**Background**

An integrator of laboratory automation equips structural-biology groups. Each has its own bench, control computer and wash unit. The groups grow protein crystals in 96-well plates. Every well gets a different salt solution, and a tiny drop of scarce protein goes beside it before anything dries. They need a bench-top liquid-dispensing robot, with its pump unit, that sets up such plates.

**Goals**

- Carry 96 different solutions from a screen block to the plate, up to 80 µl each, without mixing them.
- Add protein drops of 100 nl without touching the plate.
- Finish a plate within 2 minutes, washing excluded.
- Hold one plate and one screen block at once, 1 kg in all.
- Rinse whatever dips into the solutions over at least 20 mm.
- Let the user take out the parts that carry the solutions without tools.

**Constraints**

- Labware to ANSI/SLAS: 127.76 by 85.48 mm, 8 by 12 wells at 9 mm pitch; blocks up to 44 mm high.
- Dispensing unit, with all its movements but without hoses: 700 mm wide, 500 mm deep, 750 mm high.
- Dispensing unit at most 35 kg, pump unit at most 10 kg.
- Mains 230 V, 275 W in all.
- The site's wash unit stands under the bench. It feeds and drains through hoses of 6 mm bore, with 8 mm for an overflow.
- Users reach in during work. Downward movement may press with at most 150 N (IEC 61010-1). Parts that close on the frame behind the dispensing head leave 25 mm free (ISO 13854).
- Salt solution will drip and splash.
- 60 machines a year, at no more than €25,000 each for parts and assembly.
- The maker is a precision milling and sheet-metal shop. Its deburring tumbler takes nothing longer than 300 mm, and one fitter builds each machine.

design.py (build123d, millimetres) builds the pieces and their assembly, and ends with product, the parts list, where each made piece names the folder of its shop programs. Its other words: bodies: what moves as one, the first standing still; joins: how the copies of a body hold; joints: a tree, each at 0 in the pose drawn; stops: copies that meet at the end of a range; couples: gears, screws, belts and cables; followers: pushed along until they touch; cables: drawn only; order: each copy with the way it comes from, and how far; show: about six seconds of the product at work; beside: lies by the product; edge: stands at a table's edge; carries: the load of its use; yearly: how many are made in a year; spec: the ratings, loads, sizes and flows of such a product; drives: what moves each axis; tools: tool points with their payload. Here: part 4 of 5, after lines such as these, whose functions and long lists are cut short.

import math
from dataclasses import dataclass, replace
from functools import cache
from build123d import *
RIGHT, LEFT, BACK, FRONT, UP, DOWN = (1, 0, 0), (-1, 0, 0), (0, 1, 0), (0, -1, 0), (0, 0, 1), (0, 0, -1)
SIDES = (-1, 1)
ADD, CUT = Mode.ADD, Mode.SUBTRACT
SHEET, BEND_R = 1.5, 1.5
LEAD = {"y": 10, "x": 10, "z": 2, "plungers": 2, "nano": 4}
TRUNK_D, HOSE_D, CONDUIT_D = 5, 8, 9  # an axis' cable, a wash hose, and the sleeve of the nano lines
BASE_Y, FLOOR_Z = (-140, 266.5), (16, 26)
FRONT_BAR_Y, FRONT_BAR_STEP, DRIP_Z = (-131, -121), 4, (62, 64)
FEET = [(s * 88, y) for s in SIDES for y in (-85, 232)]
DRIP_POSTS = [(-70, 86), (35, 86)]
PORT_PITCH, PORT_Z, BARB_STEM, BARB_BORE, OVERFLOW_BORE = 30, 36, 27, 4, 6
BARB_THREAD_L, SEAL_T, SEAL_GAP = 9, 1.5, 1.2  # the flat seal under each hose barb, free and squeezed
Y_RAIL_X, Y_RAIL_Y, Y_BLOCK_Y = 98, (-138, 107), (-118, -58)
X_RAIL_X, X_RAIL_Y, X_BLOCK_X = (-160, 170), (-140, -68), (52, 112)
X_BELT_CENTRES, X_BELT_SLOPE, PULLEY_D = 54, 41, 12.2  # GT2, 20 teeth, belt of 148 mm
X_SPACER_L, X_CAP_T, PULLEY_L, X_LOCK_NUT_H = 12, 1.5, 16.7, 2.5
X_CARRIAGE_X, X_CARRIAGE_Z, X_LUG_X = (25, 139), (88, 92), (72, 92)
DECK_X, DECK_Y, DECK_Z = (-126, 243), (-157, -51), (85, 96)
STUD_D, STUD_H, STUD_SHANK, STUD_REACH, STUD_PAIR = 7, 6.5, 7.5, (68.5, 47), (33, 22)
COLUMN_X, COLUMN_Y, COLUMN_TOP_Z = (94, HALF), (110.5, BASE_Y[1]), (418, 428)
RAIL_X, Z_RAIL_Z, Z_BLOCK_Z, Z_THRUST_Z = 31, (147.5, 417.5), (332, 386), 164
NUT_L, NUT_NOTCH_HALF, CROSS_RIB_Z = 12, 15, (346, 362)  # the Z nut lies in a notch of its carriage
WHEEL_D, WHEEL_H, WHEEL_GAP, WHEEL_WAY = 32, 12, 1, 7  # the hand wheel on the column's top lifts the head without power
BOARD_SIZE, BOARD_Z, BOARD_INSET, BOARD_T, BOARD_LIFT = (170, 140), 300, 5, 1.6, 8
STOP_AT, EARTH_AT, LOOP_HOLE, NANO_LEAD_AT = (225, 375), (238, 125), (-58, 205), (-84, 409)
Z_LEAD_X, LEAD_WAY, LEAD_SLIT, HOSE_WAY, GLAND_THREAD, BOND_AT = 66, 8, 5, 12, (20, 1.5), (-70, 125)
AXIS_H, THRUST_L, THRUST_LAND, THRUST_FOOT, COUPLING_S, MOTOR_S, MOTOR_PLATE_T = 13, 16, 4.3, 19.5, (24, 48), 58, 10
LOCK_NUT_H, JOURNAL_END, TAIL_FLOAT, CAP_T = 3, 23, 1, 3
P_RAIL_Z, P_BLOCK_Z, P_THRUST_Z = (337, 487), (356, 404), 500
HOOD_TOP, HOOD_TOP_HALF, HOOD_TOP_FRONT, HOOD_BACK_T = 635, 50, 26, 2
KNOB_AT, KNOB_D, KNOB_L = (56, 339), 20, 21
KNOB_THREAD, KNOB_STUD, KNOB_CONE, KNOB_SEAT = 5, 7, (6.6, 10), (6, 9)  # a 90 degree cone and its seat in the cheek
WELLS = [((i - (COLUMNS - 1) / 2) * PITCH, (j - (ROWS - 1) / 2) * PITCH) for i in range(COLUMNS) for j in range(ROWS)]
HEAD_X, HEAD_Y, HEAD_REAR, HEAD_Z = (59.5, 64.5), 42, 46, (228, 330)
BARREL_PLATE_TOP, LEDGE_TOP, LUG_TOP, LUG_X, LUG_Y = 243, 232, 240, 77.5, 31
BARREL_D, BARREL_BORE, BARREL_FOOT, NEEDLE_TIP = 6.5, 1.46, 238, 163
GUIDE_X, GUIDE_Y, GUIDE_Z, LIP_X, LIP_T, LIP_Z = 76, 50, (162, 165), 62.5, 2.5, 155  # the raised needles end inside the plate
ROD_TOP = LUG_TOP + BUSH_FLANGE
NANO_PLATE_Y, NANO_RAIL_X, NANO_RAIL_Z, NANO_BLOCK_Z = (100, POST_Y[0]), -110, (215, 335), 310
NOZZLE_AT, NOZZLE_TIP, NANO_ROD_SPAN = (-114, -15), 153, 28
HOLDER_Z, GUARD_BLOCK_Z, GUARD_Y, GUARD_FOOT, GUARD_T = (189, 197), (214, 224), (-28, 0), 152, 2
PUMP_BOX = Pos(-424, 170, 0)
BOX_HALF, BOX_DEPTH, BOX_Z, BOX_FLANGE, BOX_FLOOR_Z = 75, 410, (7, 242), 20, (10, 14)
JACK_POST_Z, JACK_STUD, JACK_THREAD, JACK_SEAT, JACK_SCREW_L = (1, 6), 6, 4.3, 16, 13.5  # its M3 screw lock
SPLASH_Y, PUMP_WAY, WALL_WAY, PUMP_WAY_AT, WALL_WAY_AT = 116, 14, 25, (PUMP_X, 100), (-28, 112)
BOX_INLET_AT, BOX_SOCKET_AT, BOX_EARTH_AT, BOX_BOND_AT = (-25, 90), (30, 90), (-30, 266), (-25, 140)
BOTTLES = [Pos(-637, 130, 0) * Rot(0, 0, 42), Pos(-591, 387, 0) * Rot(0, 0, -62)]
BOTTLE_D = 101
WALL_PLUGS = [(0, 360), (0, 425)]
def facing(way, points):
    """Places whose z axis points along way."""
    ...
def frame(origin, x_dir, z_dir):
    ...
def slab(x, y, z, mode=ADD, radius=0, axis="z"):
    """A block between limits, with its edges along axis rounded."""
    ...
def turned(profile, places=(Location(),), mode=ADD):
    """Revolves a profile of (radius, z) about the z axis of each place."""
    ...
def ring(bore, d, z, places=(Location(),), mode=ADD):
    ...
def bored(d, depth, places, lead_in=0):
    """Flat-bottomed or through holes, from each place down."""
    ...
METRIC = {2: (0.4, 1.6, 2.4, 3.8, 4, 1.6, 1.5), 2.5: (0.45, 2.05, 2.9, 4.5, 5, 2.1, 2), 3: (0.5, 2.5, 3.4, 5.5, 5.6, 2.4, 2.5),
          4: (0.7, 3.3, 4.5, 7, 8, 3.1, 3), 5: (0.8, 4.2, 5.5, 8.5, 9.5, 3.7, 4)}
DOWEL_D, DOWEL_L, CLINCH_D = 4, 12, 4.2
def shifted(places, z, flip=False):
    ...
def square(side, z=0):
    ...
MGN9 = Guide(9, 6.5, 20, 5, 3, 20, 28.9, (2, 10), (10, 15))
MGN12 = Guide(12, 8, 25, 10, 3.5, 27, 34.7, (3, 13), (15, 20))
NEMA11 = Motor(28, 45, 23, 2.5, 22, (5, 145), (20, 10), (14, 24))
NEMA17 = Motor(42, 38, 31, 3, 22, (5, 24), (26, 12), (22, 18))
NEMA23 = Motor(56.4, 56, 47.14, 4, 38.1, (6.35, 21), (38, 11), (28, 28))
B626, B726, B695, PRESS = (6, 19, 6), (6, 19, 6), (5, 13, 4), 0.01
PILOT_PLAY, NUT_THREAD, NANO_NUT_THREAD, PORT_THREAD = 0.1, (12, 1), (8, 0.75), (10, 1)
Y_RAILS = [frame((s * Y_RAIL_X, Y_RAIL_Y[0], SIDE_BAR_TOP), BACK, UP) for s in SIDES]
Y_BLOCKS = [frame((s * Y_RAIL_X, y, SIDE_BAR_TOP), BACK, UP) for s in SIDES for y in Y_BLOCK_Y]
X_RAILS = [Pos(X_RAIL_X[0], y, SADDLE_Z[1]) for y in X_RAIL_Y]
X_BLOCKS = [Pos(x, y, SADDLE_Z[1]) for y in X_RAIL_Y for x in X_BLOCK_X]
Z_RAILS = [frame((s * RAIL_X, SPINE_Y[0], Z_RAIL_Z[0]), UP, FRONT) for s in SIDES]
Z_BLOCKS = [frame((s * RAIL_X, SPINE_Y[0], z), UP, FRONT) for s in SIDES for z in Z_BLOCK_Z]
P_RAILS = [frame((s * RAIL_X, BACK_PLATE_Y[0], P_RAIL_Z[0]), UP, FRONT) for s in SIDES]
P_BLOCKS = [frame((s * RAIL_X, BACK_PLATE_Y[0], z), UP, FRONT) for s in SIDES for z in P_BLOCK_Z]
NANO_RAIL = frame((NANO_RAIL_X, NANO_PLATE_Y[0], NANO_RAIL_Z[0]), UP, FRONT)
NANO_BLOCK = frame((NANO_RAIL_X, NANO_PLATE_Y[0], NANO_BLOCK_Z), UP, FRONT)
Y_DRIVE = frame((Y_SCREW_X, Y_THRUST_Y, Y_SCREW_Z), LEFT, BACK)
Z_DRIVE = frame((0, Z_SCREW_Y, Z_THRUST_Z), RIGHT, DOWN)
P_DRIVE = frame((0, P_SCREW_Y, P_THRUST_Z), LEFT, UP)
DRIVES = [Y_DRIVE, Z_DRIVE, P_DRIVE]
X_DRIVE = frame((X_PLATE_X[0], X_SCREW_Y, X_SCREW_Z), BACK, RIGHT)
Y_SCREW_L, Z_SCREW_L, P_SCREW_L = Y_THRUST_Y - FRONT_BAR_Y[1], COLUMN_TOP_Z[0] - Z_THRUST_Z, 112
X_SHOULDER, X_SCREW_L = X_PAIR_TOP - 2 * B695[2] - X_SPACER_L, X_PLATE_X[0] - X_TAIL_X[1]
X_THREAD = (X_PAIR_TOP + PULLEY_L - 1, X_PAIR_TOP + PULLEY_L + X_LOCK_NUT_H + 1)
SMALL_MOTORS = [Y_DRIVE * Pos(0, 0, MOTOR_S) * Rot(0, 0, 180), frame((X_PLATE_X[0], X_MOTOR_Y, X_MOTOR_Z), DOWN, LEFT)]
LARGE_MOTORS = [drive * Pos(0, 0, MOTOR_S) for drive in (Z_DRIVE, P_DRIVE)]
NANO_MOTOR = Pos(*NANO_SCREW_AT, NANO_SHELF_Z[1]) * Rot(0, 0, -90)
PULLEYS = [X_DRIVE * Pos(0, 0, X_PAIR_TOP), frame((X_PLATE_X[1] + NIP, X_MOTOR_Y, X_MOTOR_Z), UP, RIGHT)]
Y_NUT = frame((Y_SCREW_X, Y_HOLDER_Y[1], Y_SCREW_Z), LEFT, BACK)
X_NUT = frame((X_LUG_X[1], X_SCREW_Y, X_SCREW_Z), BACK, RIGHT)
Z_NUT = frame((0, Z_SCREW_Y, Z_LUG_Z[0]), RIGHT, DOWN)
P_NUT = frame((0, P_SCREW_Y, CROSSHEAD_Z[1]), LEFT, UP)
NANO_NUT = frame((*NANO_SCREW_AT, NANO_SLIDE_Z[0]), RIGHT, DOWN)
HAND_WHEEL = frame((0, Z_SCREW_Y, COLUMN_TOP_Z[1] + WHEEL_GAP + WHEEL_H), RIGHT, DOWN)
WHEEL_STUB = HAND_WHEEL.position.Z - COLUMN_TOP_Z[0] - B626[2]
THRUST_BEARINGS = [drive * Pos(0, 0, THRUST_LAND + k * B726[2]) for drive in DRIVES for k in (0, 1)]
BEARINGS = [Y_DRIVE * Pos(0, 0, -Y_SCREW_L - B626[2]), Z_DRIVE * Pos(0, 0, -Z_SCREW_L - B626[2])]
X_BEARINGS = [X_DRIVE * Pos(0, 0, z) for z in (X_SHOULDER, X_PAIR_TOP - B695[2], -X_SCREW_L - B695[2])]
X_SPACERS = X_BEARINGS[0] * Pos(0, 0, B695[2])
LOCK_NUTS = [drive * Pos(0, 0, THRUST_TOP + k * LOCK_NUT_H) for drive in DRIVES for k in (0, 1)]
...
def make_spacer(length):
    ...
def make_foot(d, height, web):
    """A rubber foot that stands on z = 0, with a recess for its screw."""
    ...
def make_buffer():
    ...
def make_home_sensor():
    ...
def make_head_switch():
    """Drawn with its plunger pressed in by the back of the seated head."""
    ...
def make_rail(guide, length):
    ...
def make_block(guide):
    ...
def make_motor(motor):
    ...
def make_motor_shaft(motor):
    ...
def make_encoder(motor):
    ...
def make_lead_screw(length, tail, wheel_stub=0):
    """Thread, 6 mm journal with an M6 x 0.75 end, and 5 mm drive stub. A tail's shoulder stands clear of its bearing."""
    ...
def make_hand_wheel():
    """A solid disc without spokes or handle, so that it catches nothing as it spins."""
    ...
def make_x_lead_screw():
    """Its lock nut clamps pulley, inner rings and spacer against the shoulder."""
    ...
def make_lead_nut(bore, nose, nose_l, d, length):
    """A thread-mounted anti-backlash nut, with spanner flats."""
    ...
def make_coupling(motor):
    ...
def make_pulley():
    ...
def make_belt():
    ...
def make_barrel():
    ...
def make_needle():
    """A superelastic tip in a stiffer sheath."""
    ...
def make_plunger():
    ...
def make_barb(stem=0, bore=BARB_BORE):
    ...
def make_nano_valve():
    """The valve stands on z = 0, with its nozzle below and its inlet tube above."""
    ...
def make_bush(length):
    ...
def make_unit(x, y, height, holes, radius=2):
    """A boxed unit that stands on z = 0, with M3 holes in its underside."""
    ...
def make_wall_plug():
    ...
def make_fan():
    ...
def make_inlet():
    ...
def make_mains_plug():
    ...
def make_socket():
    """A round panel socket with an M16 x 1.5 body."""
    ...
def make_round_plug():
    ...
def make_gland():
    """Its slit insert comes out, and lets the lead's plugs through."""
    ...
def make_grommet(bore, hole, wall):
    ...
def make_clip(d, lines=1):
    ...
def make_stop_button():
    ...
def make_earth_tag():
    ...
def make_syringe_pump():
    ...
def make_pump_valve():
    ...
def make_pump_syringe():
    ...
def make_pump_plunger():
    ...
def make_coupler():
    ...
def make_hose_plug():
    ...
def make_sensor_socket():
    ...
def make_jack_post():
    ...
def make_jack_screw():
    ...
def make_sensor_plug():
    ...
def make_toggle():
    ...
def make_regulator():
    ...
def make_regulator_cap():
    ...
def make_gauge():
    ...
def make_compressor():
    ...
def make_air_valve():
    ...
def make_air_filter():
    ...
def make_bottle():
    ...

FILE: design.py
@cache
def make_bottle_cap():
    with BuildPart() as cap:
        turned([(22.5, 205), (27, 205), (26.5, 231), (18, 231), (18, 228), (22.5, 228)])
        with BuildSketch(Plane.XY.offset(208)):
            with PolarLocations(27.3, 30):
                Circle(1.3)
        extrude(amount=23, mode=CUT)
    return cap.part


@cache
def make_cap_insert():
    with BuildPart() as insert:
        turned([(0, 226), (22, 226), (22, 228), (17.8, 228), (17.8, 234), (0, 234)])
        ring(0, 7, (234, 246), [Pos(s * 7, 0, 0) for s in SIDES])
        bored(3.2, 20, [Pos(s * 7, 0, 246) for s in SIDES])
    return insert.part


SLEEVE_R, SLEEVE_Z, STRAP_Z = BOTTLE_D / 2 + 1.5, (12, 152), (90, 103)


@cache
def make_sleeve():
    r, top = BOTTLE_D / 2, SLEEVE_Z[1]
    with BuildPart() as sleeve:
        turned([(r, SLEEVE_Z[0]), (SLEEVE_R, SLEEVE_Z[0]), (SLEEVE_R, top + 3), (r - 5, top + 14), (r - 6.3, top + 13), (r, top + 2.5)])
        rows = [z for z in range(SLEEVE_Z[0] + 8, top - 2, 9) if not STRAP_Z[0] - 3 < z < STRAP_Z[1] + 3]
        eye = Solid.extrude(Face(Wire.make_polygon([(-2.6, 0), (0, -4), (2.6, 0), (0, 4)])), (0, 0, 5))
        add([eye.moved(Rot(0, 0, 15 * k + 7.5 * (row % 2)) * frame((r - 2, 0, z), BACK, RIGHT)) for row, z in enumerate(rows) for k in range(24)], mode=CUT)
    return sleeve.part


@cache
def make_strap():
    with BuildPart() as strap:
        ring(2 * SLEEVE_R, 2 * SLEEVE_R + 3, STRAP_Z)
    return strap.part


@cache
def make_level_sensor():
    back = -SLEEVE_R - 1.5
    with BuildPart() as sensor:
        slab((-16, 16), (back - 12, back), (22, STRAP_Z[1] - 8), radius=2, axis="y")
        ring(0, 7, (STRAP_Z[1] - 8, STRAP_Z[1] + 4), [Pos(0, back - 6, 0)])
        ring(0, 5, (0, 1), facing(FRONT, [(s * 10, back - 12, STRAP_Z[0] - 4) for s in SIDES]))
    return sensor.part


# ---------------------------------------------------------------- assembly


def at(places, piece):
    return [place * piece for place in places]


def standing(points, z):
    return [Pos(x, y, z) for x, y in points]


SYRINGES = standing(WELLS, BARREL_FOOT)
# Each set of dowels, with the piece that it is pressed into
DOWELS = {name: (seat, shifted(places, -DOWEL_L / 2)) for name, seat, places in (
    ("column", "Left column side", COLUMN_DOWELS), ("bar", "Datum bar", BAR_DOWELS), ("tray", "Floor", TRAY_DOWELS), ("spine", "Spine", SPINE_DOWELS),
    ("saddle", "Saddle", SADDLE_DOWELS), ("x drive", "X drive plate", X_PLATE_DOWELS), ("carrier", "Z carriage", BACK_PLATE_DOWELS),
    ("head", "Foot plate", shifted(HEAD_PINS, HEAD_REAR - HEAD_Y - DOWEL_L / 2)), ("stop", "Stop bar", STOP_BAR_DOWELS))}
BOX_UNIT_PLACES = {name: PUMP_BOX * Pos(*place, BOX_FLOOR_Z[1]) for name, (place, _) in BOX_UNITS.items()}
EARTH_TAGS = [frame((-COLUMN_X[0], *EARTH_AT), DOWN, RIGHT), PUMP_BOX * Pos(*BOX_EARTH_AT, BOX_FLOOR_Z[1]), *shifted(BOND_SCREWS.places, -SHEET, True)]
CLINCH_NUTS = [*[("Hood", place) for place in HOOD_NUTS], *[("Hood back", place) for place in HOOD_BACK_NUTS],
               *[("Left box side" if place.position.X < 0 else "Right box side", PUMP_BOX * place) for place in FLANGE_NUTS + GAUGE_NUTS],
               *[("Box back", PUMP_BOX * place) for place in BOX_INLET_NUTS], *[("Splash wall", PUMP_BOX * place) for place in SPLASH_NUTS]]
HOSE_PLUGS = [*[PUMP_BOX * place for place in COUPLERS[2:]], Pos(-538, 130, 270) * Rot(0, 148, 0), Pos(-503, 130, 258) * Rot(0, 180, 0)]

if __name__ == "__main__":
    assembly = Compound(children=[
        Location() * make_floor(),  # Floor-1
        *at(standing(FEET, 0), make_foot(25, FLOOR_Z[0], 6)),  # Foot
        *FOOT_SCREWS.copies(),  # Foot screw
        Location() * make_side_bar(),  # Side bar-1
        Location() * make_datum_bar(),  # Datum bar-1
        *SIDE_BAR_SCREWS.copies(),  # Side bar screw
        Location() * make_front_bar(),  # Front bar-1
        *FRONT_BAR_SCREWS.copies(),  # Front bar screw
        Location() * make_front_plate(),  # Front plate-1
        *FRONT_PLATE_SCREWS.copies(),  # Front plate screw
        Location() * make_drip_cover(),  # Drip cover-1
        *at(standing(DRIP_POSTS, FLOOR_Z[1]), make_spacer(DRIP_Z[0] - FLOOR_Z[1])),  # Drip cover spacer
        *DRIP_SCREWS.copies(),  # Drip cover screw
        Location() * make_wash_tray(),  # Wash tray-1
        *at(TRAY_BARBS[:3], make_barb(BARB_STEM)),  # Tray barb
        TRAY_BARBS[3] * make_barb(BARB_STEM, OVERFLOW_BORE),  # Overflow barb-1
        *at(WASH_BARBS, make_barb()),  # Hose barb
        *at(TRAY_PORTS + WASH_PORTS, make_ring(10.2, 14, SEAL_T)),  # Port seal
        *at([place for places in BUFFERS.values() for place in places], make_buffer()),  # Buffer
        *at(HOME_SENSORS, make_home_sensor()),  # Home sensor
        *SENSOR_SCREWS.copies(),  # Sensor screw
        *at([place for _, places in DOWELS.values() for place in places], make_dowel()),  # Dowel

        *at(DRIVES, make_thrust_block()),  # Thrust block
        *at(DRIVES, make_bearing_cap()),  # Bearing cap
        *BEARING_CAP_SCREWS.copies(),  # Bearing cap screw
        *Y_THRUST_SCREWS.copies(),  # Y thrust screw
        *THRUST_SCREWS.copies(),  # Thrust screw
        *at(BEARINGS, make_outer_ring(*B626)),  # Screw bearing outer
        *at(BEARINGS, make_inner_ring(*B626)),  # Screw bearing inner
        *at(THRUST_BEARINGS, make_outer_ring(*B726)),  # Thrust bearing outer
        *at(THRUST_BEARINGS, make_inner_ring(*B726)),  # Thrust bearing inner
        *at(LOCK_NUTS, make_nut(6, 10, LOCK_NUT_H)),  # Lock nut
        Y_DRIVE * make_coupling(NEMA17),  # Small coupling-1
        *at(DRIVES[1:], make_coupling(NEMA23)),  # Large coupling
        *COUPLING_SCREWS.copies(),  # Coupling screw
        *at(SMALL_MOTORS, make_motor(NEMA17)),  # Stage motor
        *at(SMALL_MOTORS, make_encoder(NEMA17)),  # Stage encoder
        *at([SMALL_MOTORS[0] * Rot(0, 0, 180), SMALL_MOTORS[1]], make_motor_shaft(NEMA17)),  # Stage motor shaft
        *SMALL_MOTOR_SCREWS.copies(),  # Stage motor screw
        *at(DRIVES[1:], make_motor_plate()),  # Motor plate
        *MOTOR_PLATE_SCREWS.copies(),  # Motor plate screw
        *at(LARGE_MOTORS, make_motor(NEMA23)),  # Head motor
        *at(LARGE_MOTORS, make_encoder(NEMA23)),  # Head encoder
        *at(LARGE_MOTORS, make_motor_shaft(NEMA23)),  # Head motor shaft
        *LARGE_MOTOR_SCREWS.copies(),  # Head motor screw

        Location() * make_y_riser(),  # Y riser-1
        Location() * make_y_motor_plate(),  # Y motor plate-1
        *Y_MOTOR_PLATE_SCREWS.copies(),  # Y motor plate screw
        Y_DRIVE * make_lead_screw(Y_SCREW_L, True),  # Y lead screw-1
        Y_NUT * make_lead_nut(8, 12, 10, 15, NUT_L),  # Y nut-1
        Location() * make_y_nut_holder(),  # Y nut holder-1
        *Y_HOLDER_SCREWS.copies(),  # Y holder screw
        *at(Y_RAILS, make_rail(MGN12, Y_RAIL_Y[1] - Y_RAIL_Y[0])),  # Y rail
        *Y_RAIL_SCREWS.copies(),  # Y rail screw
        *at(Y_BLOCKS, make_block(MGN12)),  # Y block
        *Y_BLOCK_SCREWS.copies(),  # Y block screw

        Location() * make_saddle(),  # Saddle-1
        *at(STAGE_CLIPS + BAR_CLIPS, make_clip(TRUNK_D)),  # Cable clip
        *CLIP_SCREWS.copies(),  # Clip screw
        HOSE_CLIP * make_clip(HOSE_D, 2),  # Hose clip-1
        *HOSE_CLIP_SCREWS.copies(),  # Hose clip screw
        *at(X_RAILS, make_rail(MGN9, X_RAIL_X[1] - X_RAIL_X[0])),  # X rail
        *X_RAIL_SCREWS.copies(),  # X rail screw
        *at(X_BLOCKS, make_block(MGN9)),  # X block
        *X_BLOCK_SCREWS.copies(),  # X block screw
        Location() * make_x_drive_plate(),  # X drive plate-1
        Location() * make_x_tail_block(),  # X tail block-1
        *X_MOUNT_SCREWS.copies(),  # X mount screw
        X_DRIVE * make_x_bearing_cap(),  # X bearing cap-1
        *X_CAP_SCREWS.copies(),  # X cap screw
        *at(X_BEARINGS, make_outer_ring(*B695)),  # X bearing outer
        *at(X_BEARINGS, make_inner_ring(*B695)),  # X bearing inner
        X_SPACERS * make_ring(10, 12.9, X_SPACER_L),  # X outer spacer-1
        X_SPACERS * make_ring(5.05, 7, X_SPACER_L),  # X inner spacer-1
        PULLEYS[0] * Pos(0, 0, PULLEY_L) * make_nut(5, 8, X_LOCK_NUT_H),  # X lock nut-1
        X_DRIVE * make_x_lead_screw(),  # X lead screw-1
        X_NUT * make_lead_nut(8, 12, 10, 15, NUT_L),  # X nut-1
        *at(X_MOTOR_WASHERS, make_ring(3.2, 7, 0.5)),  # Motor washer
        *at(PULLEYS, make_pulley()),  # Pulley
        *PULLEY_SCREWS.copies(),  # Pulley screw
        PULLEYS[0] * Rot(0, 0, -X_BELT_SLOPE) * make_belt(),  # Belt-1
        Location() * make_x_end_plate(),  # X end plate-1
        *X_END_SCREWS.copies(),  # X end screw
        Location() * make_stage_cover(),  # Stage cover-1
        *STAGE_COVER_SCREWS.copies(),  # Stage cover screw
        Location() * make_x_carriage(),  # X carriage-1
        Location() * make_deck(),  # Deck-1
        *at(standing(CLAMPING_STUDS + PLAIN_STUDS, DECK_Z[1]), make_stud()),  # Stud
        *at(SPRINGS, make_plate_spring()),  # Plate spring
        *SPRING_SCREWS.copies(),  # Spring screw
        Location() * make_wash_block(),  # Wash block-1
        *WASH_BLOCK_SCREWS.copies(),  # Wash block screw

        Location() * make_left_column_side(),  # Left column side-1
        Location() * make_right_column_side(),  # Right column side-1
        *COLUMN_SCREWS.copies(),  # Column screw
        Location() * make_spine(),  # Spine-1
        *SPINE_SCREWS.copies(),  # Spine screw
        Location() * make_column_top(),  # Column top-1
        *COLUMN_TOP_SCREWS.copies(),  # Column top screw
        Location() * make_column_front(),  # Column front-1

        *COLUMN_FRONT_SCREWS.copies(),  # Column front screw
        Location() * make_column_back(),  # Column back-1
        *COLUMN_BACK_SCREWS.copies(),  # Column back screw
        *at(Z_RAILS, make_rail(MGN12, Z_RAIL_Z[1] - Z_RAIL_Z[0])),  # Z rail
        *Z_RAIL_SCREWS.copies(),  # Z rail screw
        *at(Z_BLOCKS, make_block(MGN12)),  # Z block
        *Z_BLOCK_SCREWS.copies(),  # Z block screw
        Z_DRIVE * make_lead_screw(Z_SCREW_L, True, WHEEL_STUB),  # Z lead screw-1
        HAND_WHEEL * make_hand_wheel(),  # Hand wheel-1
        *WHEEL_SCREWS.copies(),  # Hand wheel screw
        Z_NUT * make_lead_nut(8, 12, 10, 15, NUT_L),  # Z nut-1
        Location() * make_z_carriage(),  # Z carriage-1
        MOTION_BOARD * make_motion_board(),  # Motion board-1
        *at(BOARD_POSTS + [PUMP_BOX * p for p in PUMP_BOARD_POSTS], make_spacer(BOARD_LIFT)),  # Board spacer
        *BOARD_SCREWS.copies(),  # Board screw
        SUPPLY * make_unit(194, 55, 26, SUPPLY_HOLES),  # Power supply-1
        *SUPPLY_SCREWS.copies(),  # Supply screw
        FAN * make_fan(),  # Fan-1
        *FAN_SCREWS.copies(),  # Fan screw
        *at(FAN_NUTS, make_nut(4, 7, 3.2)),  # Fan nut
        *at([INLET, PUMP_BOX * BOX_INLET], make_inlet()),  # Mains inlet
        *INLET_SCREWS.copies(),  # Inlet screw
        *at([INLET, PUMP_BOX * BOX_INLET], make_mains_plug()),  # Mains plug
        *at(standing(WALL_PLUGS, 0), make_wall_plug()),  # Wall plug
        COLUMN_SOCKETS[1] * make_socket(),  # USB socket-1
        COLUMN_SOCKETS[2] * make_socket(),  # Wash socket-1
        *at([COLUMN_SOCKETS[0], PUMP_BOX * BOX_SOCKET], make_socket()),  # Link socket
        *at([COLUMN_SOCKETS[0], PUMP_BOX * BOX_SOCKET], make_round_plug()),  # Link plug
        *at([STAGE_GLAND, LOOP_GLAND, HOOD_GLAND], make_gland()),  # Gland
        LEAD_GROMMET * make_grommet(4.5, LEAD_WAY, SHEET),  # Lead grommet-1
        STOP_BUTTON * make_stop_button(),  # Stop button-1
        STOP_BUTTON * Pos(0, 0, -9) * make_nut(22, 27, 5),  # Stop button nut-1
        *at(EARTH_TAGS, make_earth_tag()),  # Earth tag
        *EARTH_SCREWS.copies(),  # Earth screw
        *BOND_SCREWS.copies(),  # Bonding screw
        *at(shifted(EARTH_TAGS[2:], 0.8), make_nut(4, 7, 3.2)),  # Bonding nut

        Location() * make_back_plate(),  # Back plate-1
        *BACK_PLATE_SCREWS.copies(),  # Back plate screw
        Location() * make_stop_bar(),  # Stop bar-1
        *STOP_BAR_SCREWS.copies(),  # Stop bar screw
        *STOP_SCREWS.copies(),  # Stop screw
        *at(STOP_NUTS, make_nut(5, 8, 2.5)),  # Stop screw nut
        *at(P_RAILS, make_rail(MGN12, P_RAIL_Z[1] - P_RAIL_Z[0])),  # P rail
        *P_RAIL_SCREWS.copies(),  # P rail screw
        *at(P_BLOCKS, make_block(MGN12)),  # P block
        *P_BLOCK_SCREWS.copies(),  # P block screw
        P_DRIVE * make_lead_screw(P_SCREW_L, False),  # P lead screw-1
        P_NUT * make_lead_nut(8, 12, 10, 15, NUT_L),  # P nut-1
        Location() * make_crosshead(),  # Crosshead-1
        Location() * make_platen(),  # Platen-1
        *PLATEN_SCREWS.copies(),  # Platen screw
        *at(GIBS, make_gib()),  # Gib
        *GIB_SCREWS.copies(),  # Gib screw
        Location() * make_foot_plate(),  # Foot plate-1
        *FOOT_PLATE_SCREWS.copies(),  # Foot plate screw
        HEAD_SWITCH * make_head_switch(),  # Head switch-1
        *HEAD_SWITCH_SCREWS.copies(),  # Head switch screw
        Location() * make_left_cheek(),  # Left cheek-1
        Location() * make_right_cheek(),  # Right cheek-1
        *CHEEK_SCREWS.copies(),  # Cheek screw
        *CHEEK_FOOT_SCREWS.copies(),  # Cheek foot screw
        *at(KNOBS, make_knob()),  # Knob
        Location() * make_hood(),  # Hood-1
        *HOOD_SCREWS.copies(),  # Hood screw
        Location() * make_hood_back(),  # Hood back-1
        HOOD_GLAND * Pos(0, 0, -HOOD_BACK_T - 4) * make_nut(GLAND_THREAD[0], 24, 4),  # Gland nut-1
        *at([place for _, place in CLINCH_NUTS], make_clinch_nut()),  # Clinch nut
        *at(HOOD_POSTS, make_spacer(HOOD_POST_L)),  # Hood spacer
        *HOOD_BACK_SCREWS.copies(),  # Hood back screw
        *HOOD_SIDE_SCREWS.copies(),  # Hood side screw

        Location() * make_barrel_plate(),  # Barrel plate-1
        Location() * make_upper_plate(),  # Upper plate-1
        Location() * make_barrel_pad(),  # Barrel pad-1
        Location() * make_clamp_plate(),  # Clamp plate-1
        *CLAMP_SCREWS.copies(),  # Clamp screw
        *at(SYRINGES, make_barrel()),  # Barrel
        *at(SYRINGES, make_needle()),  # Needle
        *at(SYRINGES, make_plunger()),  # Plunger
        Location() * make_plunger_plate(),  # Plunger plate-1
        Location() * make_retainer(),  # Retainer-1
        *RETAINER_SCREWS.copies(),  # Retainer screw
        Location() * make_left_head_side(),  # Left head side-1
        Location() * make_right_head_side(),  # Right head side-1
        *HEAD_SIDE_SCREWS.copies(),  # Head side screw
        *HEAD_TOP_SCREWS.copies(),  # Head top screw
        Location() * make_head_back(),  # Head back-1
        *HEAD_BACK_SCREWS.copies(),  # Head back screw
        Location() * make_window(),  # Window-1
        Location() * make_window_frame(),  # Window frame-1
        Location() * make_window_bar(),  # Window bar-1
        *WINDOW_TOP_SCREWS.copies(),  # Window top screw
        *WINDOW_BAR_SCREWS.copies(),  # Window bar screw
        Location() * make_guide_plate(),  # Guide plate-1
        *at(standing(GUIDE_RODS, GUIDE_Z[1]), make_guide_rod()),  # Guide rod
        *at(standing(GUIDE_RODS, LUG_TOP), make_bush(LUG_TOP - HEAD_Z[0])),  # Guide bush
        *at(standing(GUIDE_RODS, ROD_TOP), make_ring(2.7, 6, 0.5)),  # Rod washer
        *ROD_TOP_SCREWS.copies(),  # Rod top screw
        *ROD_FOOT_SCREWS.copies(),  # Rod foot screw

        Location() * make_nano_post(),  # Nano post-1
        *POST_SCREWS.copies(),  # Post screw
        Location() * make_nano_rail_plate(),  # Nano rail plate-1
        LIFT_GROMMET * make_grommet(4.5, LEAD_WAY, 6),  # Lift grommet-1
        *NANO_PLATE_SCREWS.copies(),  # Nano plate screw
        NANO_RAIL * make_rail(MGN9, NANO_RAIL_Z[1] - NANO_RAIL_Z[0]),  # Nano rail-1
        *NANO_RAIL_SCREWS.copies(),  # Nano rail screw
        NANO_BLOCK * make_block(MGN9),  # Nano block-1
        *NANO_BLOCK_SCREWS.copies(),  # Nano block screw
        Location() * make_nano_shelf(),  # Nano shelf-1
        *SHELF_SCREWS.copies(),  # Shelf screw
        NANO_MOTOR * make_motor(NEMA11),  # Nano motor-1
        NANO_MOTOR * make_encoder(NEMA11),  # Nano encoder-1
        NANO_MOTOR * make_motor_shaft(NEMA11),  # Nano lead screw-1
        NANO_NUT * make_lead_nut(5, 8, 8, 11, 10),  # Nano nut-1
        *NANO_MOTOR_SCREWS.copies(),  # Nano motor screw
        Location() * make_nano_slide(),  # Nano slide-1
        Location() * make_nano_arm(),  # Nano arm-1
        *ARM_SCREWS.copies(),  # Arm screw
        CONDUIT_CLIP * make_clip(CONDUIT_D),  # Conduit clip-1
        *CONDUIT_CLIP_SCREWS.copies(),  # Conduit clip screw
        *at(standing(NANO_RODS, HOLDER_Z[1]), make_nano_rod()),  # Nano rod
        *NANO_ROD_SCREWS.copies(),  # Nano rod screw
        Location() * make_valve_holder(),  # Valve holder-1
        *HOLDER_SCREWS.copies(),  # Holder screw
        Pos(*NOZZLE_AT, HOLDER_Z[0] + 3) * make_nano_valve(),  # Nano valve-1
        *VALVE_SCREWS.copies(),  # Valve screw
        VALVE_KNOB * make_ring(3, 10, 10),  # Valve knob-1
        Location() * make_guard_block(),  # Guard block-1
        *at(standing(NANO_RODS, GUARD_BLOCK_Z[1]), make_bush(GUARD_BLOCK_Z[1] - GUARD_BLOCK_Z[0])),  # Guard bush
        Location() * make_guard(),  # Guard-1
        *GUARD_SCREWS.copies(),  # Guard screw
        Location() * make_arm_cover(),  # Arm cover-1
        Location() * make_arm_side(),  # Arm side-1
        HOSE_GROMMET * make_grommet(9.5, HOSE_WAY, SHEET),  # Hose grommet-1
        *ARM_COVER_SCREWS.copies(),  # Arm cover screw
        Location() * make_lift_cover(),  # Lift cover-1
        *LIFT_COVER_SCREWS.copies(),  # Lift cover screw

        PUMP_BOX * make_box_floor(),  # Box floor-1
        PUMP_BOX * make_left_box_side(),  # Left box side-1
        PUMP_BOX * make_right_box_side(),  # Right box side-1
        PUMP_BOX * make_box_wrap(),  # Box wrap-1
        PUMP_BOX * make_box_back(),  # Box back-1
        PUMP_BOX * make_box_panel(),  # Box panel-1
        PUMP_BOX * make_pump_stand(),  # Pump stand-1
        PUMP_BOX * make_splash_wall(),  # Splash wall-1
        *SPLASH_SCREWS.on(PUMP_BOX).copies(),  # Splash wall screw
        PUMP_BOX * PUMP_GROMMET * make_grommet(4.5, PUMP_WAY, SHEET),  # Pump grommet-1
        PUMP_BOX * WALL_GROMMET * make_grommet(12, WALL_WAY, SHEET),  # Wall grommet-1
        *at([PUMP_BOX * p for p in standing(BOX_FEET, 0)], make_foot(18, BOX_Z[0] + SHEET, 3.5)),  # Box foot
        *BOX_FOOT_SCREWS.on(PUMP_BOX).copies(),  # Box foot screw
        *BOX_FRONT_SCREWS.on(PUMP_BOX).copies(),  # Box front screw
        *BOX_TOP_SCREWS.on(PUMP_BOX).copies(),  # Box top screw
        *BOX_BACK_SCREWS.on(PUMP_BOX).copies(),  # Box back screw
        *PANEL_SCREWS.on(PUMP_BOX).copies(),  # Panel screw
        *STAND_SCREWS.on(PUMP_BOX).copies(),  # Stand screw
        PUMP_BOX * PUMP * make_syringe_pump(),  # Syringe pump-1
        PUMP_BOX * PUMP * make_pump_valve(),  # Pump valve-1
        PUMP_BOX * PUMP * make_pump_syringe(),  # Pump syringe-1
        PUMP_BOX * PUMP * make_pump_plunger(),  # Pump plunger-1
        *PUMP_SCREWS.on(PUMP_BOX).copies(),  # Pump screw
        *at([PUMP_BOX * p for p in COUPLERS], make_coupler()),  # Panel coupler
        *at([PUMP_BOX * p for p in shifted(COUPLERS, -SHEET - 6)], make_nut(12, 18, 6)),  # Coupler nut
        *at(HOSE_PLUGS, make_hose_plug()),  # Hose plug
        PUMP_BOX * SENSOR_SOCKET * make_sensor_socket(),  # Sensor socket-1
        PUMP_BOX * SENSOR_SOCKET * make_sensor_plug(),  # Sensor plug-1
        *at([PUMP_BOX * p for p in JACK_POSTS], make_jack_post()),  # Jack post
        *at([PUMP_BOX * p for p in shifted(JACK_POSTS, JACK_SEAT)], make_jack_screw()),  # Jack screw
        *at([PUMP_BOX * p for p in SENSOR_SOCKET_NUTS], make_nut(3, 5.5, 2.4)),  # Sensor socket nut
        PUMP_BOX * TOGGLE * make_toggle(),  # Pressure switch-1
        PUMP_BOX * TOGGLE * make_nut(6, 10, 2),  # Switch nut-1
        PUMP_BOX * REGULATOR * make_regulator(),  # Regulator-1
        PUMP_BOX * REGULATOR * make_regulator_cap(),  # Regulator cap-1
        PUMP_BOX * GAUGE * make_gauge(),  # Gauge-1
        *GAUGE_SCREWS.on(PUMP_BOX).copies(),  # Gauge screw
        BOX_UNIT_PLACES["Compressor"] * make_compressor(),  # Compressor-1
        BOX_UNIT_PLACES["Air valve"] * make_air_valve(),  # Air valve-1
        BOX_UNIT_PLACES["Air filter"] * make_air_filter(),  # Air filter-1
        BOX_UNIT_PLACES["Box supply"] * make_unit(99, 97, 30, BOX_UNITS["Box supply"][1]),  # Box supply-1
        *BOX_UNIT_SCREWS.on(PUMP_BOX).copies(),  # Box unit screw
        PUMP_BOX * PUMP_BOARD * make_pump_board(),  # Pump board-1
        *PUMP_BOARD_SCREWS.on(PUMP_BOX).copies(),  # Pump board screw
        *BOX_INLET_SCREWS.on(PUMP_BOX).copies(),  # Box inlet screw
        PUMP_BOX * BOX_SOCKET * Pos(0, 0, -SHEET - 4) * make_nut(16, 19, 4),  # Socket nut-1
        *BOX_EARTH_SCREWS.on(PUMP_BOX).copies(),  # Box earth screw

        *at(BOTTLES, make_bottle()),  # Bottle
        *at(BOTTLES, make_bottle_cap()),  # Bottle cap
        *at(BOTTLES, make_cap_insert()),  # Cap insert
        *at(BOTTLES, make_sleeve()),  # Mesh sleeve
        *at(BOTTLES, make_strap()),  # Sensor strap
        *at(BOTTLES, make_level_sensor()),  # Level sensor
    ])

# ---------------------------------------------------------------- parts list

BLUE, BRIGHT, GREY, BLACK, WHITE = "#1f63ad paint", "aluminium", "#8a8070 anodised aluminium", "black plastic", "#f1ede0 plastic"
PLATE, FOLDING, MILD, STAINLESS = "aluminium 6061-T6", "aluminium 5052-H32", "steel DC01", "stainless steel 304"

MADE = {
    ("mild steel S235", "zinc steel"): ["Floor", "Box floor"],
    (PLATE, BRIGHT): ["Side bar", "Datum bar", "Front bar", "Y riser", "Y motor plate", "Y nut holder", "Thrust block", "Motor plate", "Saddle",
                      "X drive plate", "X tail block", "X end plate", "X carriage", "Left column side", "Right column side", "Spine",
                      "Z carriage", "Back plate", "Crosshead", "Platen", "Gib", "Foot plate", "Barrel plate", "Upper plate", "Plunger plate",
                      "Head back", "Window frame", "Window bar", "Guide plate", "Nano post", "Nano shelf", "Nano slide",
                      "Nano arm", "Valve holder", "Guard block", "Stop bar"],
    (PLATE, BLUE): ["Front plate", "Column top", "Left cheek", "Right cheek"],
    (PLATE, GREY): ["Deck"],
    (PLATE, "#1c1c20 anodised aluminium"): ["Nano rail plate"],
    (FOLDING, BLUE): ["Drip cover", "Hood", "Arm cover", "Arm side", "Lift cover", "Stage cover"],
    (FOLDING, BRIGHT): ["Hood back", "Splash wall"],
    (MILD, BLUE): ["Column front", "Column back", "Box wrap", "Left box side", "Right box side", "Box back", "Box panel"],
    (MILD, "zinc steel"): ["Pump stand"],
    (STAINLESS, "stainless steel"): ["Bearing cap", "X bearing cap", "Clamp plate", "Retainer", "Left head side", "Right head side"],
    ("stainless steel 303", "stainless steel"): ["Stud"],
    ("stainless steel 420", "stainless steel"): ["Guide rod", "Nano rod"],
    ("stainless steel 303", "#55606a paint"): ["Knob"],
    ("stainless spring steel 301", "stainless steel"): ["Plate spring"],
    ("PP", WHITE): ["Wash tray", "Wash block"],
    ("foam", "black rubber"): ["Barrel pad"],
    ("acrylic", "clear"): ["Window", "Guard"],
    ("FR4", "green plastic"): ["Motion board", "Pump board"],
}

SCREWS = {
    "Foot screw": FOOT_SCREWS, "Side bar screw": SIDE_BAR_SCREWS, "Front bar screw": FRONT_BAR_SCREWS, "Front plate screw": FRONT_PLATE_SCREWS,
    "Drip cover screw": DRIP_SCREWS, "Sensor screw": SENSOR_SCREWS, "Bearing cap screw": BEARING_CAP_SCREWS,
    "Y thrust screw": Y_THRUST_SCREWS, "Thrust screw": THRUST_SCREWS, "Coupling screw": COUPLING_SCREWS, "Stage motor screw": SMALL_MOTOR_SCREWS,
    "Motor plate screw": MOTOR_PLATE_SCREWS, "Head motor screw": LARGE_MOTOR_SCREWS, "Y motor plate screw": Y_MOTOR_PLATE_SCREWS,
    "Y holder screw": Y_HOLDER_SCREWS, "Y rail screw": Y_RAIL_SCREWS, "Y block screw": Y_BLOCK_SCREWS, "X rail screw": X_RAIL_SCREWS,
    "X block screw": X_BLOCK_SCREWS, "X mount screw": X_MOUNT_SCREWS, "X cap screw": X_CAP_SCREWS, "Pulley screw": PULLEY_SCREWS,
    "X end screw": X_END_SCREWS, "Stage cover screw": STAGE_COVER_SCREWS, "Spring screw": SPRING_SCREWS, "Wash block screw": WASH_BLOCK_SCREWS,
    "Column screw": COLUMN_SCREWS, "Spine screw": SPINE_SCREWS, "Column top screw": COLUMN_TOP_SCREWS, "Column front screw": COLUMN_FRONT_SCREWS,
    "Column back screw": COLUMN_BACK_SCREWS, "Z rail screw": Z_RAIL_SCREWS, "Z block screw": Z_BLOCK_SCREWS, "Board screw": BOARD_SCREWS,
    "Supply screw": SUPPLY_SCREWS, "Fan screw": FAN_SCREWS, "Inlet screw": INLET_SCREWS, "Earth screw": EARTH_SCREWS,

    "Back plate screw": BACK_PLATE_SCREWS, "P rail screw": P_RAIL_SCREWS, "P block screw": P_BLOCK_SCREWS, "Platen screw": PLATEN_SCREWS,
    "Gib screw": GIB_SCREWS, "Foot plate screw": FOOT_PLATE_SCREWS, "Cheek screw": CHEEK_SCREWS, "Cheek foot screw": CHEEK_FOOT_SCREWS,
    "Hood screw": HOOD_SCREWS, "Hood back screw": HOOD_BACK_SCREWS, "Hood side screw": HOOD_SIDE_SCREWS, "Clamp screw": CLAMP_SCREWS,
    "Retainer screw": RETAINER_SCREWS, "Head side screw": HEAD_SIDE_SCREWS, "Head top screw": HEAD_TOP_SCREWS, "Head back screw": HEAD_BACK_SCREWS,
    "Window top screw": WINDOW_TOP_SCREWS, "Window bar screw": WINDOW_BAR_SCREWS, "Rod top screw": ROD_TOP_SCREWS, "Rod foot screw": ROD_FOOT_SCREWS,
    "Post screw": POST_SCREWS, "Nano plate screw": NANO_PLATE_SCREWS, "Nano rail screw": NANO_RAIL_SCREWS, "Nano block screw": NANO_BLOCK_SCREWS,
    "Shelf screw": SHELF_SCREWS, "Nano motor screw": NANO_MOTOR_SCREWS, "Arm screw": ARM_SCREWS, "Nano rod screw": NANO_ROD_SCREWS,
    "Holder screw": HOLDER_SCREWS, "Valve screw": VALVE_SCREWS, "Guard screw": GUARD_SCREWS, "Arm cover screw": ARM_COVER_SCREWS,
    "Lift cover screw": LIFT_COVER_SCREWS, "Box foot screw": BOX_FOOT_SCREWS, "Box front screw": BOX_FRONT_SCREWS, "Box top screw": BOX_TOP_SCREWS,
    "Box back screw": BOX_BACK_SCREWS, "Panel screw": PANEL_SCREWS, "Stand screw": STAND_SCREWS, "Pump screw": PUMP_SCREWS,
    "Gauge screw": GAUGE_SCREWS, "Box unit screw": BOX_UNIT_SCREWS,
    "Pump board screw": PUMP_BOARD_SCREWS, "Box inlet screw": BOX_INLET_SCREWS, "Box earth screw": BOX_EARTH_SCREWS,
    "Bonding screw": BOND_SCREWS, "Clip screw": CLIP_SCREWS, "Splash wall screw": SPLASH_SCREWS, "Hose clip screw": HOSE_CLIP_SCREWS,
    "Conduit clip screw": CONDUIT_CLIP_SCREWS, "Hand wheel screw": WHEEL_SCREWS, "Stop bar screw": STOP_BAR_SCREWS, "Stop screw": STOP_SCREWS,
    "Head switch screw": HEAD_SWITCH_SCREWS,
}


def thread(male, d, pitch, start, end):
    return {"male": male, "d": d, "pitch": pitch, "from": list(start), "to": list(end)}


def holes(d, points, way, depth):
    return [thread(False, d, METRIC[d][0], p, Vector(p) + Vector(way) * depth) for p in points]


def axial(male, d, pitch, start, end):
    return [thread(male, d, pitch, (0, 0, start), (0, 0, end))]


def bought(name, material, finish, grams, threads=()):
    return {"bought": name, "material": material, "finish": finish, "grams": grams, **({"threads": list(threads)} if threads else {})}


def guide_set(axis, guide, length, grams_a_metre, block_grams):
    name = f"miniature linear guide MGN{guide.width}C, rail {length:g} mm"
    return {f"{axis} rail": bought(name, "stainless steel 420", "stainless steel", round(grams_a_metre * length / 1000)),
            f"{axis} block": bought(name, "stainless steel 420", "stainless steel", block_grams, holes(3, guide.block_holes(), DOWN, 4.2))}


def screw_set(axis, lead, length, threads, nut=("acetal (POM)", BLACK, 6)):
    name = f"lead screw 8 x {lead}, {length:g} mm, with machined ends and anti-backlash nut of {nut[0]}"
    return {f"{axis} lead screw": bought(name, STAINLESS, "blackened steel", round(0.33 * length + 7), threads),
            f"{axis} nut": bought(name, *nut, axial(True, *NUT_THREAD, 0, -10))}


def motor_set(title, shaft, name, motor, grams):
    threads = () if motor is NEMA23 else holes(motor.thread, square(motor.holes), UP, 6)
    return {f"{title} motor": bought(name, MILD, "black paint", grams[0], threads),
            shaft: bought(name, STAINLESS, "stainless steel", grams[1]), f"{title} encoder": bought(name, "ABS", BLACK, grams[2])}


def spacer(length):
    return bought(f"hex spacer M3 x {length:g}, male-female", "brass C360", "nickel", round(0.2 * length, 1),
                  axial(True, 3, 0.5, 0, -SPACER_STUD) + axial(False, 3, 0.5, length, length - SPACER_THREAD))


def unit(piece, name, material, finish, grams):
    return {piece: bought(name, material, finish, grams, holes(3, [(u, v, 0) for u, v in BOX_UNITS[piece][1]], UP, 7))}


JOURNAL = axial(True, 6, 0.75, THRUST_L - 1, JOURNAL_END)
BRONZE_NUT = ("phosphor bronze", "brass", 19)  # greased; 400 N at 20 mm/s is 0.37 MPa m/s on its flanks
THRUST_PAIR = "angular contact ball bearing 726A, 6 x 19 x 6, of a matched pair with light preload"
SPACER_PAIR = "matched pair of bearing spacers for 695, 12 long, lapped for light preload"
GRUB_HOLES = holes(3, [(0, 9.5, s) for s in GRUB_S], FRONT, 7)
NANO_DRIVE = "stepper NEMA 11, 0.1 N m, 0.7 A, with 1000-line encoder, integral lead screw 5 x 4 and nut"
SYRINGE = "glass syringe 100 ul with nickel-titanium needle"
SYRINGE_PUMP = "syringe pump with stepper motor actuator, 24 V 12 W, 30 mm stroke, with three-port bypass valve and 250 ul syringe"
STOP = "latching stop button 22 mm, two break contacts, 24 V 10 A"
REGULATING = "air regulator 0 to 1 bar with panel cap"
FLASK = "pressure-rated laboratory bottle 1 l, GL45, 1.5 bar, with two-port cap"
LEVEL = "capacitive level sensor 24 V, NPN, with strap"

BOUGHT = {
    **guide_set("Y", MGN12, Y_RAIL_Y[1] - Y_RAIL_Y[0], 650, 34), **guide_set("X", MGN9, X_RAIL_X[1] - X_RAIL_X[0], 380, 16),
    **guide_set("Z", MGN12, Z_RAIL_Z[1] - Z_RAIL_Z[0], 650, 34), **guide_set("P", MGN12, P_RAIL_Z[1] - P_RAIL_Z[0], 650, 34),
    **guide_set("Nano", MGN9, NANO_RAIL_Z[1] - NANO_RAIL_Z[0], 380, 16),
    **screw_set("Y", LEAD["y"], Y_SCREW_L, JOURNAL), **screw_set("X", LEAD["x"], X_SCREW_L, axial(True, 5, 0.5, *X_THREAD)),
    **screw_set("Z", LEAD["z"], Z_SCREW_L, JOURNAL, BRONZE_NUT), **screw_set("P", LEAD["plungers"], P_SCREW_L, JOURNAL, BRONZE_NUT),
    **motor_set("Stage", "Stage motor shaft", "stepper motor NEMA 17, 0.4 N m, 1.5 A, with 1000-line encoder", NEMA17, (230, 55, 15)),
    **motor_set("Head", "Head motor shaft", "stepper motor NEMA 23, 1.2 N m, 2.8 A peak, with 1000-line encoder", NEMA23, (560, 140, 25)),
    **motor_set("Nano", "Nano lead screw", NANO_DRIVE, NEMA11, (115, 52, 8)),
    "Nano nut": bought(NANO_DRIVE, "acetal (POM)", BLACK, 3, axial(True, *NANO_NUT_THREAD, 0, -8)),
    "Screw bearing outer": {"bought": "BEARING 626"}, "Screw bearing inner": {"bought": "BEARING 626"},
    "X bearing outer": {"bought": "BEARING 695"}, "X bearing inner": {"bought": "BEARING 695"},
    **{f"Thrust bearing {side}": bought(THRUST_PAIR, "bearing steel 100Cr6", "stainless steel", grams) for side, grams in (("outer", 6), ("inner", 2))},
    **{f"X {side} spacer": bought(SPACER_PAIR, STAINLESS, "stainless steel", grams) for side, grams in (("outer", 5), ("inner", 2))},
    "X lock nut": {"bought": "ISO4035 M5x0.5"}, "Fan nut": {"bought": "ISO4032 M4"}, "Stop screw nut": {"bought": "ISO4035 M5"},
    "Lock nut": {"bought": "ISO4035 M6x0.75"}, "Coupler nut": {"bought": "ISO4035 M12x1"}, "Dowel": {"bought": "ISO2338 4x12"},
    "Clinch nut": {"bought": "CLINCH M3"}, "Rod washer": {"bought": "ISO7089 M2.5"},
    "Motor washer": {"bought": "ISO7089 M3"}, "Sensor socket nut": {"bought": "ISO4032 M3"}, "Bonding nut": {"bought": "ISO4032 M4"},
    "Gland": bought("cable gland M20 x 1.5 with slit insert for 5 to 6.5 mm cable", "PA6", BLACK, 12, axial(True, *GLAND_THREAD, 0, -8)),
    "Gland nut": bought("lock nut M20 x 1.5", "brass C360", "nickel", 6, axial(False, *GLAND_THREAD, 0, 4)),
    "Cable clip": bought("P-clip for 5 mm cable", "PA6", BLACK, 0.3), "Conduit clip": bought("P-clip for 9 mm conduit", "PA6", BLACK, 0.4),
    "Hose clip": bought("twin P-clip for two 8 mm hoses", "PA6", BLACK, 0.6),
    "Hand wheel": bought("solid hand wheel 32 x 12, bore 5", PLATE, "#1c1c20 anodised aluminium", 25,
                         holes(3, [(0, WHEEL_D / 2, WHEEL_H / 2)], FRONT, WHEEL_D / 2 - 2.5)),
    "Pressure switch": bought("toggle switch 24 V 3 A with M6 x 0.75 bush", "PA6", "chrome", 4, axial(True, 6, 0.75, -SHEET, 5)),
    "Switch nut": bought("panel nut M6 x 0.75", "brass C360", "nickel", 1, axial(False, 6, 0.75, 0, 2)),
    "Small coupling": bought("beam coupling 19 x 24, bores 5 and 5", PLATE, BRIGHT, 15, GRUB_HOLES),
    "Large coupling": bought("beam coupling 19 x 24, bores 5 and 6.35", PLATE, BRIGHT, 14, GRUB_HOLES),
    "Pulley": bought("toothed pulley GT2, 20 teeth, bore 5", PLATE, BRIGHT, 4, holes(3, [(0, 6.5, 5.8)], FRONT, 4)),
    "Belt": bought("toothed belt GT2, 148 x 6", "rubber", "black rubber", 1),
    "Foot": bought("rubber foot 25 x 16 with steel washer", "rubber", "black rubber", 10),
    "Box foot": bought("rubber foot 18 x 8.5 with steel washer", "rubber", "black rubber", 3),
    "Buffer": bought("stop pin 8 x 6 with M3 stud and rubber sleeve", "alloy steel 42CrMo4", "black rubber", 2, axial(True, 3, 0.5, 0, -4.5)),
    "Home sensor": bought("reflective optical sensor 5 V 20 mA", "PC", BLACK, 2),
    "Head switch": bought("sealed subminiature snap switch 20 x 6.4 x 10, with leads", "PBT-GF30", BLACK, 2),
    "Drip cover spacer": spacer(DRIP_Z[0] - FLOOR_Z[1]), "Board spacer": spacer(BOARD_LIFT), "Hood spacer": spacer(HOOD_POST_L),
    "Hose barb": bought("hose barb M10 x 1 for 6 mm hose", "PP", WHITE, 1, axial(True, *PORT_THREAD, 0, -BARB_THREAD_L)),
    "Tray barb": bought("long-stem hose barb M10 x 1 for 6 mm hose", "PP", WHITE, 5, axial(True, *PORT_THREAD, 0, -BARB_THREAD_L)),
    "Overflow barb": bought("long-stem hose barb M10 x 1 for 8 mm hose", "PP", WHITE, 4, axial(True, *PORT_THREAD, 0, -BARB_THREAD_L)),
    "Port seal": bought("flat seal 10 x 14 x 1.5", "rubber EPDM", "black rubber", 0.1),
    "Barrel": bought(SYRINGE, "glass", "clear", 6), "Needle": bought(SYRINGE, "titanium grade 2", "stainless steel", 0.2),
    "Plunger": bought("plunger with PTFE tip for a 100 ul syringe", STAINLESS, "stainless steel", 1),
    "Nano valve": bought("microsolenoid valve 12 V 0.75 W for a 24 V spike, with nozzle 39 mm long", STAINLESS, "stainless steel", 4),
    "Valve knob": bought("knurled nut M3, 10 x 10", STAINLESS, "stainless steel", 6, axial(False, 3, 0.5, 0, 10)),
    "Guard bush": bought("flanged plain bush 4 x 6 x 10", "PTFE", "#a3262a plastic", 0.3),
    "Guide bush": bought("flanged plain bush 4 x 6 x 12", "PTFE", "grey plastic", 0.4),
    "Power supply": bought("enclosed power supply 100 to 240 V, 24 V 8.4 A 200 W", FOLDING, BRIGHT, 470, holes(3, [(u, v, 0) for u, v in SUPPLY_HOLES], UP, 7)),
    "Fan": bought("fan 60 x 15, 24 V 2 W", "PBT-GF30", BLACK, 45),
    "Mains inlet": bought("IEC C14 inlet with two-pole switch and 3 A fuse, 250 V", "PA6 V0", BLACK, 35),
    "Mains plug": bought("IEC C13 cord plug 250 V 10 A", "PVC", BLACK, 35),
    "Wall plug": bought("BS 1363 mains plug with 5 A fuse", "PVC", BLACK, 50),
    "USB socket": bought("panel socket M16, USB", "PA6", BLACK, 12, axial(True, 16, 1.5, 0, -14)),
    "Wash socket": bought("panel socket M16, 4-pole", "brass C360", "nickel", 20, axial(True, 16, 1.5, 0, -14)),
    "Link socket": bought("panel socket M16, 8-pole", "brass C360", "nickel", 20, axial(True, 16, 1.5, 0, -14)),
    "Link plug": bought("keyed cable plug, 8-pole", "PA6", BLACK, 15),
    "Socket nut": bought("lock nut M16 x 1.5", "brass C360", "nickel", 4, axial(False, 16, 1.5, 0, 4)),
    "Stop button": bought(STOP, "PA6", "red plastic", 55, axial(True, 22, 1.5, 0, -14)),
    "Stop button nut": bought(STOP, "PA6", BLACK, 3, axial(False, 22, 1.5, 0, 5)),
    **{f"{name} grommet": bought(f"split rubber grommet {size}", "rubber", "black rubber", grams) for name, size, grams in (
        ("Lead", "4.5 x 8 x 1.5", 0.3), ("Lift", "4.5 x 8 x 6", 0.5), ("Hose", "9.5 x 12 x 1.5", 0.5), ("Pump", "4.5 x 14 x 1.5", 1),
        ("Wall", "12 x 25 x 1.5", 2))},
    "Earth tag": bought("ring terminal M4 with toothed ring", "brass C260", "brass", 0.5),
    "Syringe pump": bought(SYRINGE_PUMP, PLATE, "black paint", 750, holes(3, [(u, v, 0) for u, v in PUMP_HOLES], UP, 7)),
    "Pump valve": bought(SYRINGE_PUMP, "PTFE", "#e2d8c4 plastic", 30), "Pump syringe": bought(SYRINGE_PUMP, "glass", "clear", 4),
    "Pump plunger": bought(SYRINGE_PUMP, STAINLESS, "stainless steel", 20),
    "Panel coupler": bought("quick coupler with shut-off, M12 x 1 panel mount", "acetal (POM)", "#e9e0c0 plastic", 5, axial(True, 12, 1, 0, -11)),
    "Hose plug": bought("quick coupler plug for 3 mm tube", "acetal (POM)", "#e9e0c0 plastic", 2),
    "Sensor socket": bought("D-sub socket, 25-pole", MILD, "nickel", 12), "Sensor plug": bought("D-sub plug with metal hood, 25-pole", "zinc", "nickel", 45),
    "Jack post": bought("D-sub jack post M3, 5 mm high", "brass C360", "nickel", 1, axial(True, 3, 0.5, JACK_POST_Z[0], JACK_POST_Z[0] - JACK_STUD)
                        + axial(False, 3, 0.5, JACK_POST_Z[1], JACK_POST_Z[1] - JACK_THREAD)),
    "Jack screw": bought("knurled jack screw M3 for a D-sub hood", "brass C360", "nickel", 2, axial(True, 3, 0.5, 6 - JACK_SCREW_L, -JACK_SCREW_L)),
    "Regulator": bought(REGULATING, "PA6", BLACK, 130, axial(True, 20, 1.5, 0, 14)),
    "Regulator cap": bought(REGULATING, "PA6", "#c0201c plastic", 8, axial(False, 20, 1.5, 0, 15)),
    "Gauge": bought("pressure gauge 40 mm, 0 to 1 bar, with front flange", STAINLESS, "chrome", 70),
    **unit("Compressor", "diaphragm compressor 24 V 10 W, with relief valve at 1.2 bar", "PPS-GF40", "dark grey paint", 360),
    **unit("Air valve", "three-way solenoid valve 24 V 2.5 W on manifold", PLATE, BRIGHT, 90),
    **unit("Air filter", "air filter 5 um with bowl", "PC", "grey plastic", 80),
    **unit("Box supply", "enclosed power supply 100 to 240 V, 24 V 3.2 A 75 W", FOLDING, BRIGHT, 250),
    "Bottle": bought(FLASK, "glass", "clear", 560, axial(True, 45, 4, 208, 226)),
    "Bottle cap": bought(FLASK, "PP", "#1a24a0 plastic", 17, axial(False, 45, 4, 205, 228)),
    "Cap insert": bought(FLASK, "PTFE", WHITE, 20),
    "Mesh sleeve": bought("elastic mesh sleeve for a 1 l bottle", "LDPE", "#3fae14 plastic", 20),
    "Sensor strap": bought(LEVEL, "rubber", "black rubber", 8), "Level sensor": bought(LEVEL, "ABS", BLACK, 40),
}

PIECES = {**{name: {"folder": name.lower().replace(" ", "_"), "material": material, "finish": finish}
             for (material, finish), names in MADE.items() for name in names},
          **{name: {"bought": f"{s.standard} M{s.d:g}x{s.length:g}", "finish": "stainless steel"} for name, s in SCREWS.items()}, **BOUGHT}
PIECES["Plate spring"]["flexible"] = True
PIECES["Stud"]["threads"] = axial(True, STUD_THREAD, 0.5, -STUD_RELIEF[1], -STUD_SHANK)
PIECES["Knob"]["threads"] = axial(True, KNOB_THREAD, METRIC[KNOB_THREAD][0], -KNOB_RELIEF[1], -KNOB_STUD)
PIECES["Deck"]["threads"] = holes(3, [(x, y, DECK_Z[1]) for x, y in PLAIN_STUDS], DOWN, DECK_Z[1] - DECK_Z[0])
PIECES["X carriage"]["threads"] = holes(3, [(x, y, X_CARRIAGE_Z[1]) for x, y in CLAMPING_STUDS], DOWN, 4)
PIECES["Left head side"]["threads"] = holes(KNOB_THREAD, [(-HEAD_X[1], *KNOB_AT)], RIGHT, HEAD_X[1] - HEAD_X[0])
PIECES["Right head side"]["threads"] = holes(KNOB_THREAD, [(HEAD_X[1], *KNOB_AT)], LEFT, HEAD_X[1] - HEAD_X[0])

COUNTS = {**{name: len(s.places) for name, s in SCREWS.items()},
          **dict.fromkeys(("Barrel", "Needle", "Plunger"), len(WELLS)), "Stud": len(STUDS), "Panel coupler": 5, "Coupler nut": 5, "Hose plug": 3,
          **dict.fromkeys(("Foot", "Box foot", "Y block", "X block", "Z block", "P block", "Plate spring", "Guide rod", "Rod washer",
                           "Guide bush", "Motor washer", "Fan nut"), 4),
          **dict.fromkeys(("X bearing outer", "X bearing inner", "Tray barb"), 3), "Cable clip": len(CLIP_SCREWS.places),
          **dict.fromkeys(("Hose barb", "Drip cover spacer", "Y rail", "X rail", "Z rail", "P rail", "Pulley", "Gib", "Knob", "Hood spacer",
                           "Nano rod", "Guard bush", "Sensor socket nut", "Jack post", "Jack screw", "Stop screw nut"), 2)}


def copies(*names):
    """Copy names: "Stud" is all of them, "Stud-3" one, and ("Stud", 3, 5) a run."""
    found = []
    for name in names:
        if isinstance(name, tuple):
            found += [f"{name[0]}-{k}" for k in range(name[1], name[2] + 1)]
        else:
            found += [f"{name}-{k + 1}" for k in range(COUNTS.get(name, 1))] if name in PIECES else [name]
    return found


def bearing(kind, *numbers):
    return [f"{kind} bearing {side}-{k}" for k in numbers for side in ("outer", "inner")]


def numbered(piece, sets, name):
    """The run of copies that is one of these sets of places."""
    before = sum(len(places) for places in list(sets.values())[:list(sets).index(name)])
    return piece, before + 1, before + len(sets[name])


def buffers(joint):
    return numbered("Buffer", BUFFERS, joint)


def dowels(name):
    return numbered("Dowel", {key: places for key, (_, places) in DOWELS.items()}, name)


def turning(k, *pieces):
    return copies(*pieces, *[(name, 2 * k - 1, 2 * k) for name in ("Lock nut", "Coupling screw", "Thrust bearing inner")])


BODIES = {
    "frame": ["Floor-1"],
    "y screw": turning(1, "Y lead screw", "Small coupling", "Stage motor shaft-1", "Screw bearing inner-1"),
    "stage": copies("Saddle", "Y block", "Y block screw", "Y nut", "Y nut holder", "Y holder screw", "X rail", "X rail screw", "X drive plate",
                    "X tail block", "X mount screw", "X bearing cap", "X cap screw", "X bearing outer", "Stage motor-2", "Stage encoder-2",
                    ("Stage motor screw", 5, 8), "Belt", "X end plate", "X end screw", "Stage cover", "Stage cover screw", buffers("x"),
                    "Home sensor-2", "Sensor screw-2", "X outer spacer", "Motor washer", ("Cable clip", 1, 3), ("Clip screw", 1, 3),
                    "Hose clip", "Hose clip screw", dowels("saddle"), dowels("x drive")),
    "x screw": copies("X lead screw", "X bearing inner", "X inner spacer", "Pulley-1", "Pulley screw-1", "X lock nut"),
    "x motor": copies("Stage motor shaft-2", "Pulley-2", "Pulley screw-2"),
    "deck": copies("Deck", "X carriage", "X block", "X block screw", "X nut", "Stud", "Plate spring", "Spring screw", "Wash block",
                   "Wash block screw", "Hose barb", ("Port seal", 5, 6)),
    "z screw": turning(2, "Z lead screw", "Large coupling-1", "Head motor shaft-1", "Screw bearing inner-2", "Hand wheel", "Hand wheel screw"),
    "head": copies("Z carriage", "Z block", "Z block screw", "Z nut", "Back plate", "Back plate screw", dowels("carrier"), dowels("head"),
                   "P rail", "P rail screw", "Thrust block-3", "Bearing cap-3", ("Bearing cap screw", 9, 12), ("Thrust screw", 5, 8),
                   ("Thrust bearing outer", 5, 6), "Stop bar", "Stop bar screw", dowels("stop"), "Stop screw", "Stop screw nut",
                   "Motor plate-2", ("Motor plate screw", 3, 4), "Head motor-2", "Head encoder-2", ("Head motor screw", 5, 8), buffers("plungers"),
                   "Home sensor-4", "Sensor screw-4", "Foot plate", "Foot plate screw", "Left cheek", "Right cheek", "Cheek screw",
                   "Cheek foot screw", "Head switch", "Head switch screw", "Knob", "Hood", "Hood screw", "Hood back", ("Clinch nut", 1, 6), "Hood spacer", "Hood back screw",
                   "Hood side screw", "Gland-3", "Gland nut", "Barrel plate", "Guide bush", "Upper plate", "Barrel pad", "Clamp plate",
                   "Clamp screw", "Barrel", "Needle", "Left head side", "Right head side", "Head side screw", "Head top screw", "Head back",
                   "Head back screw", "Window", "Window frame", "Window bar", "Window top screw", "Window bar screw"),
    "p screw": turning(3, "P lead screw", "Large coupling-2", "Head motor shaft-2"),
    "plungers": copies("Crosshead", "P block", "P block screw", "P nut", "Platen", "Platen screw", "Gib", "Gib screw", "Plunger plate", "Retainer",
                       "Retainer screw", "Plunger"),
    "guide": copies("Guide plate", "Guide rod", "Rod washer", "Rod top screw", "Rod foot screw"),
    "nano screw": copies("Nano lead screw"),
    "nano": copies("Nano slide", "Nano block", "Nano block screw", "Nano nut", "Nano arm", "Arm screw", "Nano rod", "Nano rod screw", "Valve holder",
                   "Holder screw", "Nano valve", "Valve screw", "Valve knob", "Arm cover", "Arm side", "Arm cover screw", "Hose grommet", "Conduit clip",
                   "Conduit clip screw"),
    "guard": copies("Guard block", "Guard bush", "Guard", "Guard screw"),
    "syringe": copies("Pump plunger"),
}

# Each bearing, with the seat of its outer ring and the journal of its inner one
BEARING_FITS = [*[("Thrust", 2 * k + n, f"Thrust block-{k + 1}", axis) for k, axis in enumerate("YZP") for n in (1, 2)],
                ("Screw", 1, "Front bar-1", "Y"), ("Screw", 2, "Column top-1", "Z"),
                ("X", 1, "X drive plate-1", "X"), ("X", 2, "X drive plate-1", "X"), ("X", 3, "X tail block-1", "X")]
